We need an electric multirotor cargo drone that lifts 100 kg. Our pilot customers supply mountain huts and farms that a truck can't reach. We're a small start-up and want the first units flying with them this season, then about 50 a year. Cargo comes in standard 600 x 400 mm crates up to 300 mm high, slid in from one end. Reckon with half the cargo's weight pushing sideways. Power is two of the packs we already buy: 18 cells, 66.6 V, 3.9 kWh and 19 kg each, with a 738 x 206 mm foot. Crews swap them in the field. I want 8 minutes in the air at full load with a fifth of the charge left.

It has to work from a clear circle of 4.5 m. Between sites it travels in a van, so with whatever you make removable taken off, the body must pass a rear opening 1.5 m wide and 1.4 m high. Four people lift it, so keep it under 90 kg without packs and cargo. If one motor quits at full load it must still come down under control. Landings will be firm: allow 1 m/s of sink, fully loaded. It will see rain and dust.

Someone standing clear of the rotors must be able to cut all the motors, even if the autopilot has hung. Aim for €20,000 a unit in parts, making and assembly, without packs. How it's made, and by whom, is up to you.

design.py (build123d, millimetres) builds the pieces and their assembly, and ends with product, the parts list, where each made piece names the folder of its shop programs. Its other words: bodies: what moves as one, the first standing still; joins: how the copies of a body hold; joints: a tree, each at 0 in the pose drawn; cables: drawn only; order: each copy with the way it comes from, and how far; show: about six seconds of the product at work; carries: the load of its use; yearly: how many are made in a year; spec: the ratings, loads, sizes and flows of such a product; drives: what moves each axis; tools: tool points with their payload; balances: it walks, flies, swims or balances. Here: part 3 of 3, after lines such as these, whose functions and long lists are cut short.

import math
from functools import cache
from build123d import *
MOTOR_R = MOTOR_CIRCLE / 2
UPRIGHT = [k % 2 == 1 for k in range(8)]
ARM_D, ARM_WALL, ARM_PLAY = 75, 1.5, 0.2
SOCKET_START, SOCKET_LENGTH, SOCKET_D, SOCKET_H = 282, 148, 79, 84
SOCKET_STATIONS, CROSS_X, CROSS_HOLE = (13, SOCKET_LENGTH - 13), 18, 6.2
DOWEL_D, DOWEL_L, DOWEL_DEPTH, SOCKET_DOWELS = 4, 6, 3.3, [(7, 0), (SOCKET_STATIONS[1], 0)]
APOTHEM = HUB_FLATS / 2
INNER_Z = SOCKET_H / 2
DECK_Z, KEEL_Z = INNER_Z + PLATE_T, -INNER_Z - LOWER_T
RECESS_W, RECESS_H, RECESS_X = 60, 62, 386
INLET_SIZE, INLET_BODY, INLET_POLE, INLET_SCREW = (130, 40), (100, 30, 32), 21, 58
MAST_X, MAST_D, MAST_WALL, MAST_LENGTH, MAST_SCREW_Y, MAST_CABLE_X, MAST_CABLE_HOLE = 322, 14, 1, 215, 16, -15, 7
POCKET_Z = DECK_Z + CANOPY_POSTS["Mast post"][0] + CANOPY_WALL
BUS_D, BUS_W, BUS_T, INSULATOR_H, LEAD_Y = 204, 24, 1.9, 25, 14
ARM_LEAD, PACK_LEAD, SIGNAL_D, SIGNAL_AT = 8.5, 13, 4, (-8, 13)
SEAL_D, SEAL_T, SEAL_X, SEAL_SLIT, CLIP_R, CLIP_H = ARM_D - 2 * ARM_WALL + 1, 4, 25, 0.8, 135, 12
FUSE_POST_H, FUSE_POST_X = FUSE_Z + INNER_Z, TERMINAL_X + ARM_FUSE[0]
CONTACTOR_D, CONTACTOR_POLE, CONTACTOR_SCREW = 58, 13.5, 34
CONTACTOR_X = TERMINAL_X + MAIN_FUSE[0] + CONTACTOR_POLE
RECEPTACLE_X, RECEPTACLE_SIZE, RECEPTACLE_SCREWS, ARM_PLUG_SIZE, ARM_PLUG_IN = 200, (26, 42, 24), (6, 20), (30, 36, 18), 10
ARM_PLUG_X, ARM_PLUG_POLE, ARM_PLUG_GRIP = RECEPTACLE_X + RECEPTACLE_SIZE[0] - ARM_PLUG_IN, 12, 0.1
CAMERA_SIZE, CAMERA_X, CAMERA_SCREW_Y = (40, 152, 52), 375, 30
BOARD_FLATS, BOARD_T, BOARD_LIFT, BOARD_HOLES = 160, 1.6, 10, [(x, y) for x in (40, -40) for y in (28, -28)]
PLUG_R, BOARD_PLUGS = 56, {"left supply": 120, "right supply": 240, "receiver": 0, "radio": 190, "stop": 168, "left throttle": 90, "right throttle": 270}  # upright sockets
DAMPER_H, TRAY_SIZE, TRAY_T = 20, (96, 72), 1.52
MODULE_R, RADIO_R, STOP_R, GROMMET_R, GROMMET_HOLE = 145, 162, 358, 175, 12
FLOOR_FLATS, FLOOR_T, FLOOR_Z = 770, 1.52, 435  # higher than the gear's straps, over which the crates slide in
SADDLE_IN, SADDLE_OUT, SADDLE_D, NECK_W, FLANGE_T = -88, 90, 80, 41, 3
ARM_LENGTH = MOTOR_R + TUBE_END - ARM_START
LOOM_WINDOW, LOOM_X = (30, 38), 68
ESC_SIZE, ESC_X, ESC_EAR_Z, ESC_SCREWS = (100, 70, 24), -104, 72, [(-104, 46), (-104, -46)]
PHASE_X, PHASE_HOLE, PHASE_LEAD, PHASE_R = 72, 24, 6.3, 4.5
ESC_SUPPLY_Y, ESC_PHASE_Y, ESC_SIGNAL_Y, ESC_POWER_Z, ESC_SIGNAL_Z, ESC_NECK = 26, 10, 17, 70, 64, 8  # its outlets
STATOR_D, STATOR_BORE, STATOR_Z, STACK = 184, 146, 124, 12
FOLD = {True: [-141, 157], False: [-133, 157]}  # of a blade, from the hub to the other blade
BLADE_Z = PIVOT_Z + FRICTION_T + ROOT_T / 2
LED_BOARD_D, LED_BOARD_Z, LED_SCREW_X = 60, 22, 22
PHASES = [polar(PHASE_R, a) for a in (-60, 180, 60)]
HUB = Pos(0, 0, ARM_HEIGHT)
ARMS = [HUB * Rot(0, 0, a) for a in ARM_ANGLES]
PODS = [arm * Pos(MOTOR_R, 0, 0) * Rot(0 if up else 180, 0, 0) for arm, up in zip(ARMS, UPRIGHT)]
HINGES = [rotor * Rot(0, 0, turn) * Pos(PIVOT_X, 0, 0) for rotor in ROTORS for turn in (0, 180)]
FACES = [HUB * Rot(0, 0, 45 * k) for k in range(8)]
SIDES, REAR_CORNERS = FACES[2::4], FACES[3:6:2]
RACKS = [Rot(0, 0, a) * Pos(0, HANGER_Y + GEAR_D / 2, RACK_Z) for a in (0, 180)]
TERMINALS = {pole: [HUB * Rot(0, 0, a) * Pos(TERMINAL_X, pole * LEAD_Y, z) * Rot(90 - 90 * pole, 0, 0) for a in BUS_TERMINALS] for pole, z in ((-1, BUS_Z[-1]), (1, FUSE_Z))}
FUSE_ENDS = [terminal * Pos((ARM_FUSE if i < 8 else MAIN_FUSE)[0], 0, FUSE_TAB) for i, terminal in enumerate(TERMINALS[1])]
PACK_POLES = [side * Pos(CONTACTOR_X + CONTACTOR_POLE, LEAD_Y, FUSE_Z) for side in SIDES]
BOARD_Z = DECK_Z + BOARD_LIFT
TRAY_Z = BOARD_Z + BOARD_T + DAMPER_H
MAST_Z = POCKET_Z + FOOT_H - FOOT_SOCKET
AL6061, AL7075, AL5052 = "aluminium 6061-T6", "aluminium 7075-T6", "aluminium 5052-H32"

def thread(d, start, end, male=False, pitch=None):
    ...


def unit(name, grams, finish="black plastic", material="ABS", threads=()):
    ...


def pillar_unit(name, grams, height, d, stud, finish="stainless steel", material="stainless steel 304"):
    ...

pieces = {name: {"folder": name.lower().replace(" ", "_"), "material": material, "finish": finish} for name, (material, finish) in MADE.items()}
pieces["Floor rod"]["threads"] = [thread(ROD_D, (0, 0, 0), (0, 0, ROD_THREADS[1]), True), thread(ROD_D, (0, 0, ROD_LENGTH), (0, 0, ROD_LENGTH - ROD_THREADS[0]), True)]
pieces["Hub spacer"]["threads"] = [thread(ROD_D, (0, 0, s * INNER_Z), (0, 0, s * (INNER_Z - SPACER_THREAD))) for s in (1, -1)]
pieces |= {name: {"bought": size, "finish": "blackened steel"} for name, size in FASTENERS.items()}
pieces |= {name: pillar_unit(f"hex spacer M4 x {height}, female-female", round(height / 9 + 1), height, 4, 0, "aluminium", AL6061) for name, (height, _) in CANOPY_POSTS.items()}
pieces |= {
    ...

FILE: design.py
    "Bearing outer": {"bought": "BEARING 6003"},
    "Bearing inner": {"bought": "BEARING 6003"},
    "Friction washer": {"bought": "NYLON M12", "finish": "black plastic"},
    "Disc spring": unit("disc spring DIN 2093 C 25 x 12.2 x 0.7, 1.6 free, stainless", 2, "stainless steel", "stainless spring steel 301"),
    "Pivot shim": unit("shim washer DIN 988 12 x 18 x 1, stainless", 1, "stainless steel", "stainless steel 304"),
    "Socket dowel": {"bought": f"ISO2338 {DOWEL_D}x{DOWEL_L}"},
    "Terminal nut": {"bought": "CLINCH M6"},
    "Arm": unit(f"roll-wrapped carbon tube {ARM_D} x {ARM_D - 2 * ARM_WALL:g}, sanded to size, {ARM_LENGTH:g} long", 630, "#1c1c1e plastic", "carbon fibre"),
    "Mast": unit(f"carbon tube {MAST_D} x {MAST_D - 2 * MAST_WALL}, {MAST_LENGTH} long", 14, "#1c1c1e plastic", "carbon fibre"),
    "Lashing ring": unit("folding lashing ring on a plate for M8, 250 daN", 20, "blackened steel", "mild steel S235"),
    "Upper blade": unit("folding carbon propeller blade, 44 x 18 inch, anticlockwise", 165, "#2a2a2c plastic", "carbon fibre"),
    "Lower blade": unit("folding carbon propeller blade, 44 x 18 inch, clockwise", 165, "#2a2a2c plastic", "carbon fibre"),
    "Speed controller": unit("potted field-oriented speed controller, 18S 80 V 150 A, 200 A peak, isolated PWM input and speed output, limited 12 V lamp outlet", 220, "blackened steel", AL6061),
    "Phase grommet": unit("rubber grommet 24 for three leads of 6.3", 3, "black rubber", "rubber EPDM"),
    "Deck grommet": unit("rubber grommet 12 x 8", 1, "black rubber", "rubber EPDM"),
    "Cable clip": unit("adhesive cable clip 4", 1, material="PA6"),
    "Mast grommet": unit("rubber grommet 7 x 4", 1, "black rubber", "rubber EPDM"),
    "Tube plug": unit("ribbed tube plug 40", 7, "black rubber", "TPE"),
    "Shaft plug": unit("ribbed blanking plug 12", 1, "black rubber", "TPE"),
    "Battery socket": unit("touch-proof battery socket with leads, 2 poles, 100 V 500 A, 700 A peak", 130, "#303032 plastic", "PA6-GF30 V0"),
    "Contactor": unit("sealed DC contactor 100 V 500 A with coil economiser, enable loop, auxiliary contact, precharge, current sensor and fused 5 A tap on the pack's side", 460, material="PA6-GF30 V0",
                      threads=[thread(4, (s * CONTACTOR_SCREW, 0, 0), (s * CONTACTOR_SCREW, 0, 9)) for s in (1, -1)]
                      + [thread(6, (s * CONTACTOR_POLE, 0, FUSE_POST_H), (s * CONTACTOR_POLE, 0, FUSE_POST_H - 12)) for s in (1, -1)]),
    "Main fuse": unit("bolt-down fuse, ANL size, 400 A 80 V", 25, "tin", "copper"),
    "Arm fuse": unit("bolt-down fuse, MIDI size, 125 A 80 V", 5, "tin", "copper"),
    "Fuse post": pillar_unit("standoff insulator M6 x 54, female-female", 16, FUSE_POST_H, 6, 0, "red plastic", "bakelite"),
    "Arm receptacle": unit("keyed receptacle on a foot, 2 poles 100 V 160 A and 4 signal pins, with leads", 35, material="PA6-GF30 V0",
                           threads=[thread(4, (x, 0, -INNER_Z), (x, 0, 9 - INNER_Z)) for x in RECEPTACLE_SCREWS]),
    "Arm plug": unit("keyed plug, 2 poles 100 V 160 A and 4 signal pins", 25, material="PA6-GF30 V0"),
    "Stop receiver": unit("radio stop receiver with two normally closed stop contacts and two normally open release contacts, 12 V 1 W", 35),
    "Insulator": pillar_unit("standoff insulator M5 x 25, male-female", 9, INSULATOR_H, 5, 10, "red plastic", "bakelite"),
    "Arm lug": unit("tubular cable lug 16 mm2 M6", 7, "tin", "copper"),
    "Pack lug": unit("tubular cable lug 50 mm2 M6", 18, "tin", "copper"),
    "Board post": pillar_unit("hex spacer M3 x 10, female-female", 1, BOARD_LIFT, 3, 0),
    "Damper": pillar_unit("rubber vibration mount 9 x 20 with M3 stud and insert", 3, DAMPER_H, 3, 6, "black rubber", "rubber NR"),
    "Flight controller": unit("flight controller with three inertial units, barometer, eight PWM outputs and two supply inputs, 5 V 5 W", 90, "#4a4e55 paint", AL6061),
    "Regulator": unit("DC-DC regulator and power monitor, 40 to 90 V in, separate outputs of 5 V 3 A and 12 V 5 A", 80, "blackened steel", AL6061),
    "Radio": unit("data and video radio with fan, 12 V 10 W", 130),
    "Satellite receiver": unit("RTK satellite receiver, 12 V 2 W", 40),
    "Satellite antenna": unit("satellite antenna with compass, 112 across", 110, "#2a2a2c plastic", "ASA"),
    "Whip antenna": unit("elbow whip antenna 2.4 GHz, bulkhead mount", 22, threads=[thread(6, (0, 0, 0), (-10, 0, 0), True)]),
    "Arming button": unit("sealed latching arming and stop button, 2 poles 12 V, M10", 8, "stainless steel", "stainless steel 304", [thread(10, (0, 0, 0), (0, 0, -20), True, 0.75)]),
    "Camera": unit("sealed HD camera with two LED lamps, 12 V 6 W", 160, "#48484a plastic", threads=[thread(4, (0, s * CAMERA_SCREW_Y, 0), (0, s * CAMERA_SCREW_Y, 9)) for s in (1, -1)]),
}


def names(piece, count, group=0):
    """The copies of a piece in one of its groups of count."""
    return [f"{piece}-{group * count + i + 1}" for i in range(count)]


def point(frame, x=0, y=0, z=0):
    return [round(v, 3) for v in (frame * Pos(x, y, z)).position]


def way(frame, x=0, y=0, z=0):
    return [round(v, 5) for v in (frame * Pos(x, y, z)).position - frame.position]


def blade(k, side):
    return f"{'Upper' if UPRIGHT[k] else 'Lower'} blade-{k // 2 * 2 + side + 1}"


bodies, joints, drives, joins = {"frame": []}, [], [], []
TURNING = {"Bearing inner": 2, "Bearing spacer": 1, "Rotor shaft": 1, "Shaft plug": 1, "End washer": 1, "Shaft screw": 1, "Bell": 1, "Magnet ring": 1, "Propeller hub": 1, "Hub screw": 4,
           "Pivot bush": 2, "Friction washer": 4, "Pivot shim": 2, "Disc spring": 2, "Propeller strap": 1, "Pivot screw": 2}
for k, pod in enumerate(PODS):
    n, rotor = k + 1, f"rotor {k + 1}"
    bodies[rotor] = [copy for piece, count in TURNING.items() for copy in names(piece, count, k)]
    joints.append({"name": rotor, "type": "hinge", "on": "frame", "moves": rotor, "at": point(pod, z=STATOR_Z), "axis": way(pod, z=1)})
    drives.append({"joint": rotor, "by": [f"Stator-{n}", f"Magnet ring-{n}"], "rated": 14, "peak": 26, "speed": 3700 * 6})  # hover, 26.9 kgf, takes 12.6 N m at 2800 rpm, 45 kgf take 21 N m at 3650
    for side in (0, 1):
        name = f"blade {n}{'ab'[side]}"
        bodies[name] = [blade(k, side)]
        joints.append({"name": name, "type": "hinge", "on": rotor, "moves": name, "at": point(HINGES[2 * k + side], z=BLADE_Z), "axis": way(pod, z=1), "range": FOLD[UPRIGHT[k]],
                       "holds_by": [f"Friction washer-{4 * k + 2 * side + 2}", blade(k, side)]})
    joins += [[f"Loom seal-{n}", f"Arm-{n}", "press"], [f"Shaft plug-{n}", f"Rotor shaft-{n}", "press"], [f"Cable clip-{n}", "Upper plate-1", "glue"], [f"Arm plug-{n}", f"Arm receptacle-{n}", "press"]]
    joins += [[f"Phase grommet-{n}", wall, "press"] for wall in (f"Controller housing-{n}", f"Motor base-{n}")]
    joins += [[f"Root socket-{n}", f"Arm-{n}", "clamp"], [f"Saddle-{n}", f"Arm-{n}", "clamp"], [f"Stator-{n}", f"Stator carrier-{n}", "glue"], [f"Magnet ring-{n}", f"Bell-{n}", "glue"]]
    joins += [[inner, f"Rotor shaft-{n}", "press"] for inner in names("Bearing inner", 2, k)] + [[outer, f"Stator carrier-{n}", "glue"] for outer in names("Bearing outer", 2, k)]
joins += [[dowel, "Lower plate-1", "press"] for dowel in names("Socket dowel", 16)] + [[clinch, f"Bus ring-{i + 1}", "press"] for i in (0, 1) for clinch in names("Terminal nut", 10, i)]
# TIG welds: the loops butt to each other, the straps between their legs, the doublers to the racks' inner sides and the sides to their trays, the cross and edge beams to the floor beams.
# The gear is welded soft, then solution-treated and aged as one. The floor's frame, welded with 4643 filler, goes back to T6 in the same charge; the floor is bonded to it with structural acrylic.
joins += [[doubler, f"Rack side-{2 * i + 1}", "weld"] for i in (0, 1) for doubler in names("Rack doubler", 2, i)] + [[edge, f"Floor beam-{i + 1}", "weld"] for i in (0, 1) for edge in names("Edge beam", 2, i)]
joins += [["Load floor-1", beam, "glue"] for beam in names("Floor beam", 2) + names("Cross beam", 2) + names("Edge beam", 4)]
joins += [["Skid loop-1", "Skid loop-2", "weld"]] + [[strap, loop, "weld"] for strap in names("Cross strap", 2) for loop in names("Skid loop", 2)]
joins += [[side, f"Rack tray-{i + 1}", "weld"] for i in (0, 1) for side in names("Rack side", 2, i)] + [[cross, beam, "weld"] for cross in names("Cross beam", 2) for beam in names("Floor beam", 2)]
joins += [[f"Tube cap-{i + 1}", tube, "clamp"] for i, tube in enumerate(["Skid loop-1", "Skid loop-2"] * 2 + ["Hanger-1"] * 2 + ["Hanger-2"] * 2)]
joins += [[f"Tube plug-{i + 1}", f"Hanger-{i // 2 + 1}", "press"] for i in range(4)] + [["Mast-1", "Mast foot-1", "glue"], ["Mast-1", "Satellite antenna-1", "glue"]]
joins += [[box, "Upper plate-1", "glue"] for box in ("Regulator-1", "Regulator-2", "Radio-1", "Satellite receiver-1", "Stop receiver-1")] + [["Flight controller-1", "Controller tray-1", "glue"]]


def put(what, direction=None, travel=60):
    what = [what] if isinstance(what, str) else what
    return {"put": what, "from": direction, "travel": travel} if direction else {"put": what}


def group(name, *steps):
    return {"group": name, "steps": list(steps)}


ABOVE, BELOW = [0, 0, 1], [0, 0, -1]

order = [put("Lower plate-1"), put(names("Socket dowel", 16), ABOVE), put(names("Tube bracket", 8), BELOW), put(names("Bracket screw", 16), ABOVE), put(names("Root socket", 8), ABOVE), put(names("Socket screw", 32), BELOW),
         put(names("Hub spacer", 4, 1) + names("Insulator", 4) + names("Fuse post", 8) + names("Contactor", 2) + names("Arm receptacle", 8) + ["Camera-1"], ABOVE),
         put(names("Spacer screw", 4) + names("Bus screw", 4) + names("Fuse post screw", 8) + names("Unit screw", 22), BELOW),
         group("minus", put("Bus ring-1"), put(names("Terminal nut", 10), ABOVE), put(names("Arm lug", 8) + names("Pack lug", 2), BELOW), put(names("Terminal screw", 10), BELOW)),
         put("@minus", ABOVE, 100), put(names("Insulator", 4, 1), ABOVE, 100),
         group("plus", put("Bus ring-2"), put(names("Terminal nut", 10, 1), BELOW)), put("@plus", ABOVE, 100), put(names("Bus nut", 4), ABOVE),
         put(names("Arm fuse", 8) + names("Main fuse", 2), ABOVE), put(names("Arm lug", 8, 1) + names("Pack lug", 2, 1), ABOVE), put(names("Terminal screw", 32)[10:], ABOVE)]
for i, (side, corner) in enumerate(zip(SIDES, REAR_CORNERS)):
    order += [group(f"socket {i + 1}", put(f"Socket panel-{i + 1}"), put(f"Battery socket-{i + 1}", way(side, 1)), put(names("Inlet screw", 2, i), way(side, 1))),
              group(f"antenna {i + 1}", put(f"Antenna panel-{i + 1}"), put(f"Whip antenna-{i + 1}", way(corner, 1)), put(f"Antenna nut-{i + 1}", way(corner, -1))),
              put(f"@socket {i + 1}", ABOVE, 100), put(f"@antenna {i + 1}", ABOVE, 100)]
order += [group("tail", put("Tail panel-1"), put("Arming button-1", [-1, 0, 0]), put("Button nut-1", [1, 0, 0])), put("@tail", ABOVE, 100),
          put(["Nose panel-1", *names("Corner panel", 2)], ABOVE, 120), put(names("Panel screw", 16), BELOW)]
order += [group("deck", put("Upper plate-1"), put(names("Hub spacer", 4), BELOW), put(names("Spacer screw", 4, 1), ABOVE), put(names("Deck grommet", 8) + names("Cable clip", 8), ABOVE), put(names("Board post", 4) + names("Side post", 2) + names("Mast post", 2) + ["Tail post-1"], ABOVE),
                put(names("Board post screw", 4) + names("Post screw", 5), BELOW), put(["Hub board-1", "Radio-1", "Satellite receiver-1", "Stop receiver-1", *names("Regulator", 2)], ABOVE), put(names("Damper", 4), ABOVE), put("Controller tray-1", ABOVE),
                put(names("Tray screw", 4), ABOVE), put("Flight controller-1", ABOVE)),
          put("@deck", ABOVE, 200), put(names("Socket screw", 32, 1) + names("Spacer screw", 4, 2), ABOVE),
          put("Belly cover-1", BELOW), put(names("Belly screw", 16), BELOW),
          group("rods", put(names("Floor rod", 4)), put(names("Rod nut", 4), ABOVE), put(names("Rod nut", 4, 1), BELOW)), put("@rods", BELOW),
          put(names("Hanger", 2), BELOW, 600), put(names("Tube plug", 4), BELOW), put(names("Hanger sleeve", 4), [0, -1, 0]), put(names("Hanger sleeve", 4, 1), [0, 1, 0]),
          put(names("Hanger sleeve", 2, 4), [1, 0, 0]), put(names("Hanger sleeve", 2, 5), [-1, 0, 0]),
          group("gear", put("Skid loop-1"), put("Skid loop-2", [0, -1, 0]), put("Cross strap-1", [1, 0, 0], 100), put("Cross strap-2", [-1, 0, 0], 100)), put("@gear", BELOW, 700),
          put(names("Tube cap", 8), BELOW), put(names("Cap screw", 16), BELOW),
          group("floor", put("Floor beam-1"), put(names("Cross beam", 2), [-1, 0, 0]), put("Floor beam-2", [-1, 0, 0]), put(names("Edge beam", 2), [1, 0, 0]), put(names("Edge beam", 2, 1), [-1, 0, 0]),
                put(names("Beam sleeve", 4), BELOW), put(names("Tie sleeve", 2), [-1, 0, 0]), put(names("Tie sleeve", 2, 1), [1, 0, 0]), put("Load floor-1", ABOVE)),
          put(names("Lashing ring", 4), BELOW), put("@floor", BELOW, 400), put(names("Tie bolt", 2), [1, 0, 0], 90), put(names("Tie bolt", 2, 1), [-1, 0, 0], 90),
          put(names("Tie nut", 2), [-1, 0, 0]), put(names("Tie nut", 2, 1), [1, 0, 0]), put(names("Floor nut", 4), BELOW)]
for i, rack in enumerate(RACKS):
    order += [group(f"rack {i + 1}", put(f"Rack side-{2 * i + 1}"), put(names("Rack doubler", 2, i), way(rack, y=1)), put(f"Rack tray-{i + 1}", way(rack, y=1)), put(f"Rack side-{2 * i + 2}", way(rack, y=1))),
              put(f"@rack {i + 1}", way(rack, y=1), 200), {"put": names("Rack bolt", 4, i), "path": [way(rack, y=100), way(rack, z=200)]}, put(names("Rack nut", 4, i), way(rack, y=-1), 20)]
# Each bell is balanced with its magnets, shaft and hub, with putty inside its skirt; the blades come in matched pairs.
# Phase and lamp leads are plugged into the controller while its housing is open; its own leads, with their plug, go through the saddle's window and the tube.
# Each finished arm slides in to its stop, is clocked by the cross bolt, pinched, and plugged in through a window of the upper plate. It comes off the same way for transport.
for k, pod in enumerate(PODS):
    n, top, bottom, out = k + 1, way(pod, z=1), way(pod, z=-1), way(pod, 1)
    bearing = lambda i: [f"Bearing outer-{2 * k + i}", f"Bearing inner-{2 * k + i}"]
    order += [
        group(f"bell {n}", put(f"Bell-{n}"), put(f"Magnet ring-{n}", bottom), put(f"Rotor shaft-{n}", bottom, 100), put(f"Propeller hub-{n}", top), put(names("Hub screw", 4, k), top)),
        group(f"lamp {n}", put(f"Lamp cap-{n}"), put(f"Lamp board-{n}", way(pod, -1)), put(names("Board screw", 2, k), way(pod, -1))),
        group(f"pod {n}", put(f"Stator carrier-{n}"), put(f"Stator-{n}", bottom), put(bearing(2), bottom, 80), put(f"Bearing spacer-{n}", bottom), put(bearing(1), bottom),
              put(f"@bell {n}", top, 80), put(f"Shaft plug-{n}", top), put(f"End washer-{n}", bottom), put(f"Shaft screw-{n}", bottom), put(f"Motor base-{n}", bottom), put(f"Controller housing-{n}", bottom),
              put(names("Motor screw", 4, k), bottom), put(f"Phase grommet-{n}", bottom), put(f"Speed controller-{n}", bottom), put(names("Controller screw", 2, k), bottom),
              put(f"Housing lid-{n}", bottom), put(names("Lid screw", 2, k), bottom), put(f"Saddle-{n}", bottom), put(names("Saddle screw", 4, k), bottom, 120)),
        group(f"arm {n}", put(f"Arm-{n}"), put(f"@pod {n}", out, 250), put(f"@lamp {n}", out), put(f"Loom seal-{n}", way(pod, -1)),
              put([f"Key screw-{2 * k + 1}", f"Lamp screw-{2 * k + 1}", *names("Saddle pinch screw", 3, k)], way(pod, y=-1)), put([f"Key screw-{2 * k + 2}", f"Lamp screw-{2 * k + 2}"], way(pod, y=1))),
        put(f"@arm {n}", out, 200), put(f"Cross bolt-{n}", ABOVE, 120), put(f"Cross nut-{n}", BELOW), put(names("Socket pinch screw", 2, k), ABOVE, 80),
        {"put": [f"Arm plug-{n}"], "path": [way(ARMS[k], 12), way(ARMS[k], y=-47 if k % 2 else 47), way(ARMS[k], -70), [0, 0, 150]]}]
order += [put("Canopy-1", ABOVE, 200), put(names("Canopy screw", 3), ABOVE), put("Mast foot-1", ABOVE), put(names("Mast screw", 2), ABOVE), put("Mast grommet-1", ABOVE),
          put("Mast-1", ABOVE), put("Satellite antenna-1", ABOVE)]
for k, pod in enumerate(PODS):
    top, washers = way(pod, z=1), names("Friction washer", 4, k)
    order += [put(what, top) for what in (names("Pivot bush", 2, k), washers[::2], [blade(k, 0), blade(k, 1)], washers[1::2], names("Pivot shim", 2, k), names("Disc spring", 2, k),
                                         f"Propeller strap-{k + 1}", names("Pivot screw", 2, k))]


def cable(d, finish, *stops):
    """Each stop: a frame, a point in it and the cable's heading there."""
    return {"d": d, "finish": finish, "through": [["frame", point(frame, *at), way(frame, *Vector(heading).normalized())] for frame, at, heading in stops]}


# Supply and wiring. The two 18-cell packs, 19 kg each, are exchanged by the crew and are not on board: the wiring ends at their sockets.
#   66.6 V rail, 500 A in hover at 215 kg, 1140 A for seconds: each Battery socket (500 A) > 50 mm2 leads > Contactor (500 A) > Main fuse (400 A) > plus Bus ring; the minus leads go straight to the minus ring.
#     A Contactor's coil is fed from its pack's side, so an empty socket is dead only once a stop has opened both Contactors: until then the other pack holds them closed through the bus. A Contactor precharges the bus, and stays open while its pack is over 1 V off a live bus.
#   Rotors 1 to 8: plus ring > Arm fuse (125 A) > Arm receptacle and Arm plug (160 A) > two 16 mm2 leads in the Arm (62 A hover, 143 A peak) > Speed controller
#     > three 8 AWG phase leads (85 A hover, 177 A peak) > Stator. Sensorless: no encoder, no brake. Each Speed controller's own limited 12 V outlet > two-core lead > Lamp board (0.1 A).
#   5 V rails, 1 A: the fused tap of each Contactor > Regulator > a cable of its own > one of the Flight controller's two supply inputs. Nothing else hangs on them.
#   12 V rail, 1.6 A: each Regulator (5 A) > diode on the Hub board > one fuse each for Radio with fan and Camera (3 A), Satellite receiver (0.5 A) and Stop receiver (0.5 A). None of it enters an arm.
#   Control: Flight controller > two ten-core cables > Hub board > for each rotor its own PWM throttle and speed line, behind resistors > shielded cable > Arm plug > Speed controller.
#   Sensors: Satellite antenna > Satellite receiver > Flight controller; Camera > Radio > Flight controller; Radio > two Whip antennas; each current sensor > Regulator > Flight controller.
#   Stop: each Contactor's enable loop runs through one stop contact of the Stop receiver and one pole of the Arming button. Either cuts all eight drives without the Flight controller;
#     the Stop receiver does so from outside the rotors.
#   Release: in series with them lies a release contact of the Stop receiver, closed by radio until both packs are connected, and bridged by the Contactor's own auxiliary contact once that has closed.
#     So an open Contactor stays open on arming, when its pack is plugged in and after a stop, and neither a lost link nor a restart of the receiver opens it in flight.
OUT, IN, RISE, FALL = (1, 0, 0), (-1, 0, 0), (0, 0, 1), (0, 0, -1)
POLES, SHEATH = {1: "red rubber", -1: "black rubber"}, "black rubber"
ESC_FACE, PLUG_Z, BOARD_EDGE = ESC_X + ESC_SIZE[0] / 2 + ESC_NECK, BOARD_Z + BOARD_T, BOARD_FLATS / 2
ARM_PLUG_END, BEYOND_SEAL = ARM_PLUG_X + ARM_PLUG_SIZE[0], SOCKET_START + SEAL_X + 15
ROOF_RUN, FC_Z, MAST_TOP, MODULE_Z = DECK_Z + 62, TRAY_Z + TRAY_T + 9, MAST_Z + MAST_LENGTH, DECK_Z + 9
cables = []


def plugged(socket):
    """The last stops of a cable that comes down into one of the hub board's upright sockets."""
    frame = HUB * Rot(0, 0, BOARD_PLUGS[socket])
    return (frame, (PLUG_R + 16, 0, PLUG_Z + 24), IN), (frame, (PLUG_R, 0, PLUG_Z + 8), FALL), (frame, (PLUG_R, 0, PLUG_Z), FALL)


def barrel(frame, lead, heading=OUT):
    """Where a lead leaves its lug."""
    return frame, (31, 0, lead / 2 + 0.5), heading


for k, (arm, pod) in enumerate(zip(ARMS, PODS)):
    for pole, finish in POLES.items():
        s = pole if UPRIGHT[k] else -pole
        y = s * LEAD_Y
        cables += [cable(ARM_LEAD, finish, barrel(FUSE_ENDS[k] if pole > 0 else TERMINALS[-1][k], ARM_LEAD), (arm, (RECEPTACLE_X, pole * ARM_PLUG_POLE, 0), OUT)),
                   cable(ARM_LEAD, finish, (arm, (ARM_PLUG_END, pole * ARM_PLUG_POLE, 0), OUT), (arm, (BEYOND_SEAL, pole * LEAD_Y, 0), OUT), (arm, (MOTOR_R / 2, pole * LEAD_Y, -24), OUT), (pod, (-100, y, 12), OUT),
                         (pod, (LOOM_X - 28, y, 12), OUT), (pod, (LOOM_X, y, 40), RISE), (pod, (LOOM_X - 28, y, 68), IN), (pod, (ESC_FACE, s * ESC_SUPPLY_Y, ESC_POWER_Z), IN))]
    cables += [cable(SIGNAL_D, SHEATH, (arm, (BOARD_EDGE - 1, 0, PLUG_Z + 2), OUT), (arm, (CLIP_R, 0, DECK_Z + CLIP_H), OUT), (arm, (GROMMET_R - 17, 0, DECK_Z + 17), OUT), (arm, (GROMMET_R, 0, DECK_Z), FALL),
                     (arm, (GROMMET_R, 0, 22), FALL), (arm, (RECEPTACLE_X, 0, 0), OUT)),
               cable(SIGNAL_D, SHEATH, (arm, (ARM_PLUG_END, 0, 3), OUT), (arm, (SOCKET_START + CROSS_X, *SIGNAL_AT), OUT), (arm, (BEYOND_SEAL, *SIGNAL_AT), OUT),
                     (arm, (SOCKET_START + 200, 0, 0), OUT), (pod, (LOOM_X - 36, 0, 8), OUT), (pod, (LOOM_X - 6, 0, 38), RISE), (pod, (LOOM_X - 26, 0, 58), IN), (pod, (ESC_FACE, ESC_SIGNAL_Y, ESC_SIGNAL_Z), IN))]
    for phase, (x, y) in zip((-1, 0, 1), PHASES):
        cables.append(cable(PHASE_LEAD, SHEATH, (pod, (ESC_FACE, phase * ESC_PHASE_Y, ESC_POWER_Z), OUT), (pod, (PHASE_X + x - 20, y * 1.6, 62), OUT), (pod, (PHASE_X + x, y, 82), RISE), (pod, (PHASE_X + x, y, 90), RISE),
                            (pod, (PHASE_X + 8, phase * 11, STATOR_Z - 6), RISE)))
    cables.append(cable(3, SHEATH, (pod, (ESC_FACE, -ESC_SIGNAL_Y, ESC_SIGNAL_Z), OUT), (pod, (LOOM_X - 14, -5, 55), OUT), (pod, (LOOM_X + 6, -5, 38), FALL), (pod, (LOOM_X + 6, -3, 20), FALL),
                        (pod, (SADDLE_OUT + 4, 0, 0), OUT), (pod, (SADDLE_OUT + LED_BOARD_Z - BOARD_T, 0, 0), OUT)))
for i, (side, s, hand) in enumerate(zip(SIDES, (1, -1), ("left", "right"))):
    back, tap_x = APOTHEM - INLET_BODY[2], CONTACTOR_X + 24
    aft = [HUB * Rot(0, 0, s * a) for a in (112.5, 135, 157.5)]
    cables += [cable(PACK_LEAD, POLES[1], (side, (back, INLET_POLE, 0), IN), barrel(PACK_POLES[i], PACK_LEAD, IN)),
               cable(PACK_LEAD, POLES[-1], (side, (back, -INLET_POLE, 0), IN), (side, (CONTACTOR_X, -26, -24), IN), barrel(TERMINALS[-1][8 + i], PACK_LEAD, IN)),
               cable(4, SHEATH, (side, (tap_x, -2, -5), OUT), (side, (240, -2, 0), OUT), (side, (262, 2, 28), RISE), (side, (238, 6.5, MODULE_Z), IN), (side, (MODULE_R + 32, 6.5, MODULE_Z), IN)),
               cable(3, POLES[-1], (side, (back, -40, 8), IN), (side, (285, -25, 36), (-1, 0.2, 0.7)), (side, (245, -10, MODULE_Z), IN), (side, (MODULE_R + 32, -6.5, MODULE_Z), IN)),
               cable(3, SHEATH, (side, (tap_x, 30, -5), OUT), (side, (218, 30, 8), (1, 0, 1)), (side, (228, 14 + s * 16, 32), (0, s, 0.3)), *[(frame, (228, 0, 30), (0, s, 0)) for frame in aft],
                     (FACES[4], (255, -s * 34, 30), (1, s * 0.4, 0.3)), (FACES[4], (300, -s * 19.5, MODULE_Z - 2), OUT), (FACES[4], (STOP_R - 19, -s * 19.5, MODULE_Z - 2), OUT)),
               cable(4, SHEATH, (side, (MODULE_R - 32, s * 6.5, MODULE_Z), IN), *plugged(hand + " supply")),
               cable(3, SHEATH, (side, (MODULE_R - 32, -s * 6.5, MODULE_Z), IN), (HUB, (66, s * 62, FC_Z - 8), (0.3, -s, 0.3)), (HUB, (66, s * 30, FC_Z), (-0.2, -s, 0)), (HUB, (35, s * 13, FC_Z), IN)),
               cable(4, SHEATH, (HUB, (-35, s * 13, FC_Z), IN), (HUB, (-58, s * 40, FC_Z + 4), (0, s, 0)), (HUB, (-24, s * 86, FC_Z - 2), OUT), *plugged(hand + " throttle"))]
for s, corner in zip((-1, 1), REAR_CORNERS):
    cables.append(cable(3, SHEATH, (FACES[4], (RADIO_R + 39, s * 19.5, DECK_Z + 11), OUT), (FACES[4], (217, s * 38, DECK_Z + 24), (0, s, 0.4)), (FACES[4], (185, s * 90, DECK_Z + 30), (-0.3, s, 0)),
                        (corner, (215, 0, DECK_Z + 18), OUT), (corner, (280, 0, 25), (1, 0, -0.6)), (corner, (RECESS_X - 10, 0, 0), OUT)))
cables += [
    cable(4, SHEATH, (HUB, (MODULE_R - 27, 6.5, DECK_Z + 7), IN), *plugged("receiver")),
    cable(3, SHEATH, (HUB, (MODULE_R - 27, -6.5, DECK_Z + 7), IN), (HUB, (70, -6.5, FC_Z), IN), (HUB, (35, 0, FC_Z), IN)),
    cable(4, SHEATH, (FACES[4], (RADIO_R - 39, 6.5, DECK_Z + 11), IN), *plugged("radio")),
    cable(3, SHEATH, (FACES[4], (RADIO_R - 39, -6.5, DECK_Z + 11), IN), (FACES[4], (70, -2, FC_Z), IN), (FACES[4], (35, 0, FC_Z), IN)),
    cable(4, SHEATH, (HUB, (MAST_X - 56, 0, MAST_TOP + 14), IN), (HUB, (MAST_X - 70, 0, MAST_TOP), FALL), (HUB, (MAST_X - 45, 0, MAST_TOP - 14), OUT), (HUB, (MAST_X - 10, 0, MAST_TOP - 45), FALL),
          (HUB, (MAST_X - 10, 0, POCKET_Z + 70), FALL), (HUB, (MAST_X + MAST_CABLE_X, 0, POCKET_Z + 20), FALL), (HUB, (MAST_X + MAST_CABLE_X, 0, POCKET_Z - 8), FALL),
          (HUB, (MAST_X - 40, 0, DECK_Z + 12), IN), (HUB, (MODULE_R + 27, 6.5, DECK_Z + 7), IN)),
    cable(4, SHEATH, (HUB, (CAMERA_X - CAMERA_SIZE[0] / 2, -12, -16), IN), (HUB, (270, -14, 35), (-1, 0, 0.8)), (HUB, (150, -20, ROOF_RUN), IN), (HUB, (-40, -20, ROOF_RUN), IN),
          (HUB, (39 - RADIO_R, -19.5, DECK_Z + 11), IN)),
    cable(4, SHEATH, (FACES[4], (APOTHEM - 20, 0, 0), IN), (FACES[4], (315, 3, 6), IN), (FACES[4], (292, 6.5, 30), RISE), (FACES[4], (314, 6.5, MODULE_Z - 2), OUT), (FACES[4], (STOP_R - 19, 6.5, MODULE_Z - 2), OUT)),
    cable(3, SHEATH, (FACES[4], (STOP_R - 19, -6.5, MODULE_Z - 2), IN), (FACES[4], (250, -22, DECK_Z + 26), IN), (FACES[4], (190, -28, DECK_Z + 28), IN), (FACES[4], (115, -27, DECK_Z + 32), IN), *plugged("stop")),
]

fold = lambda angle: {f"blade {k + 1}{side}": s * angle for k in range(8) for side, s in (("a", 1), ("b", -1))}
spin = lambda turns: {f"rotor {k + 1}": 360 * turns for k in range(8)}
product = {
    "name": "Heavy-lift cargo octocopter, 100 kg",
    "yearly": 50,
    "pieces": pieces,
    "bodies": bodies,
    "joins": joins,
    "joints": joints,
    "drives": drives,
    "tools": [{"on": "Load floor-1", "at": [0, 0, FLOOR_Z + FLOOR_T], "payload_kg": 100}],
    "balances": True,
    "cables": cables,
    "order": order,
    "carries": [{"on": ["Load floor-1"], "newtons": 1000}, {"on": ["Rack tray-1"], "newtons": 190}, {"on": ["Rack tray-2"], "newtons": 190}],
    "show": [{"move": fold(84), "seconds": 1}, {"move": fold(0), "seconds": 1}, {"light": True, "seconds": 0.5},
             {"move": spin(1), "seconds": 1}, {"move": spin(7), "seconds": 3, "steady": True}],
    # as drawn, and with cables, packs and cargo, it takes off at about 215 kg, and hovers at 90% of the motors' rated torque
    "spec": {"grams": 62000, "volts": 66.6, "watts": 33000,
             "loads": [{"on": "Saddle-1", "newtons": 660, "way": [0, 0, 1]}, {"on": "Load floor-1", "newtons": 500, "way": [1, 0, 0]}, {"on": "Load floor-1", "newtons": 500, "way": [0, 1, 0]}]},
}
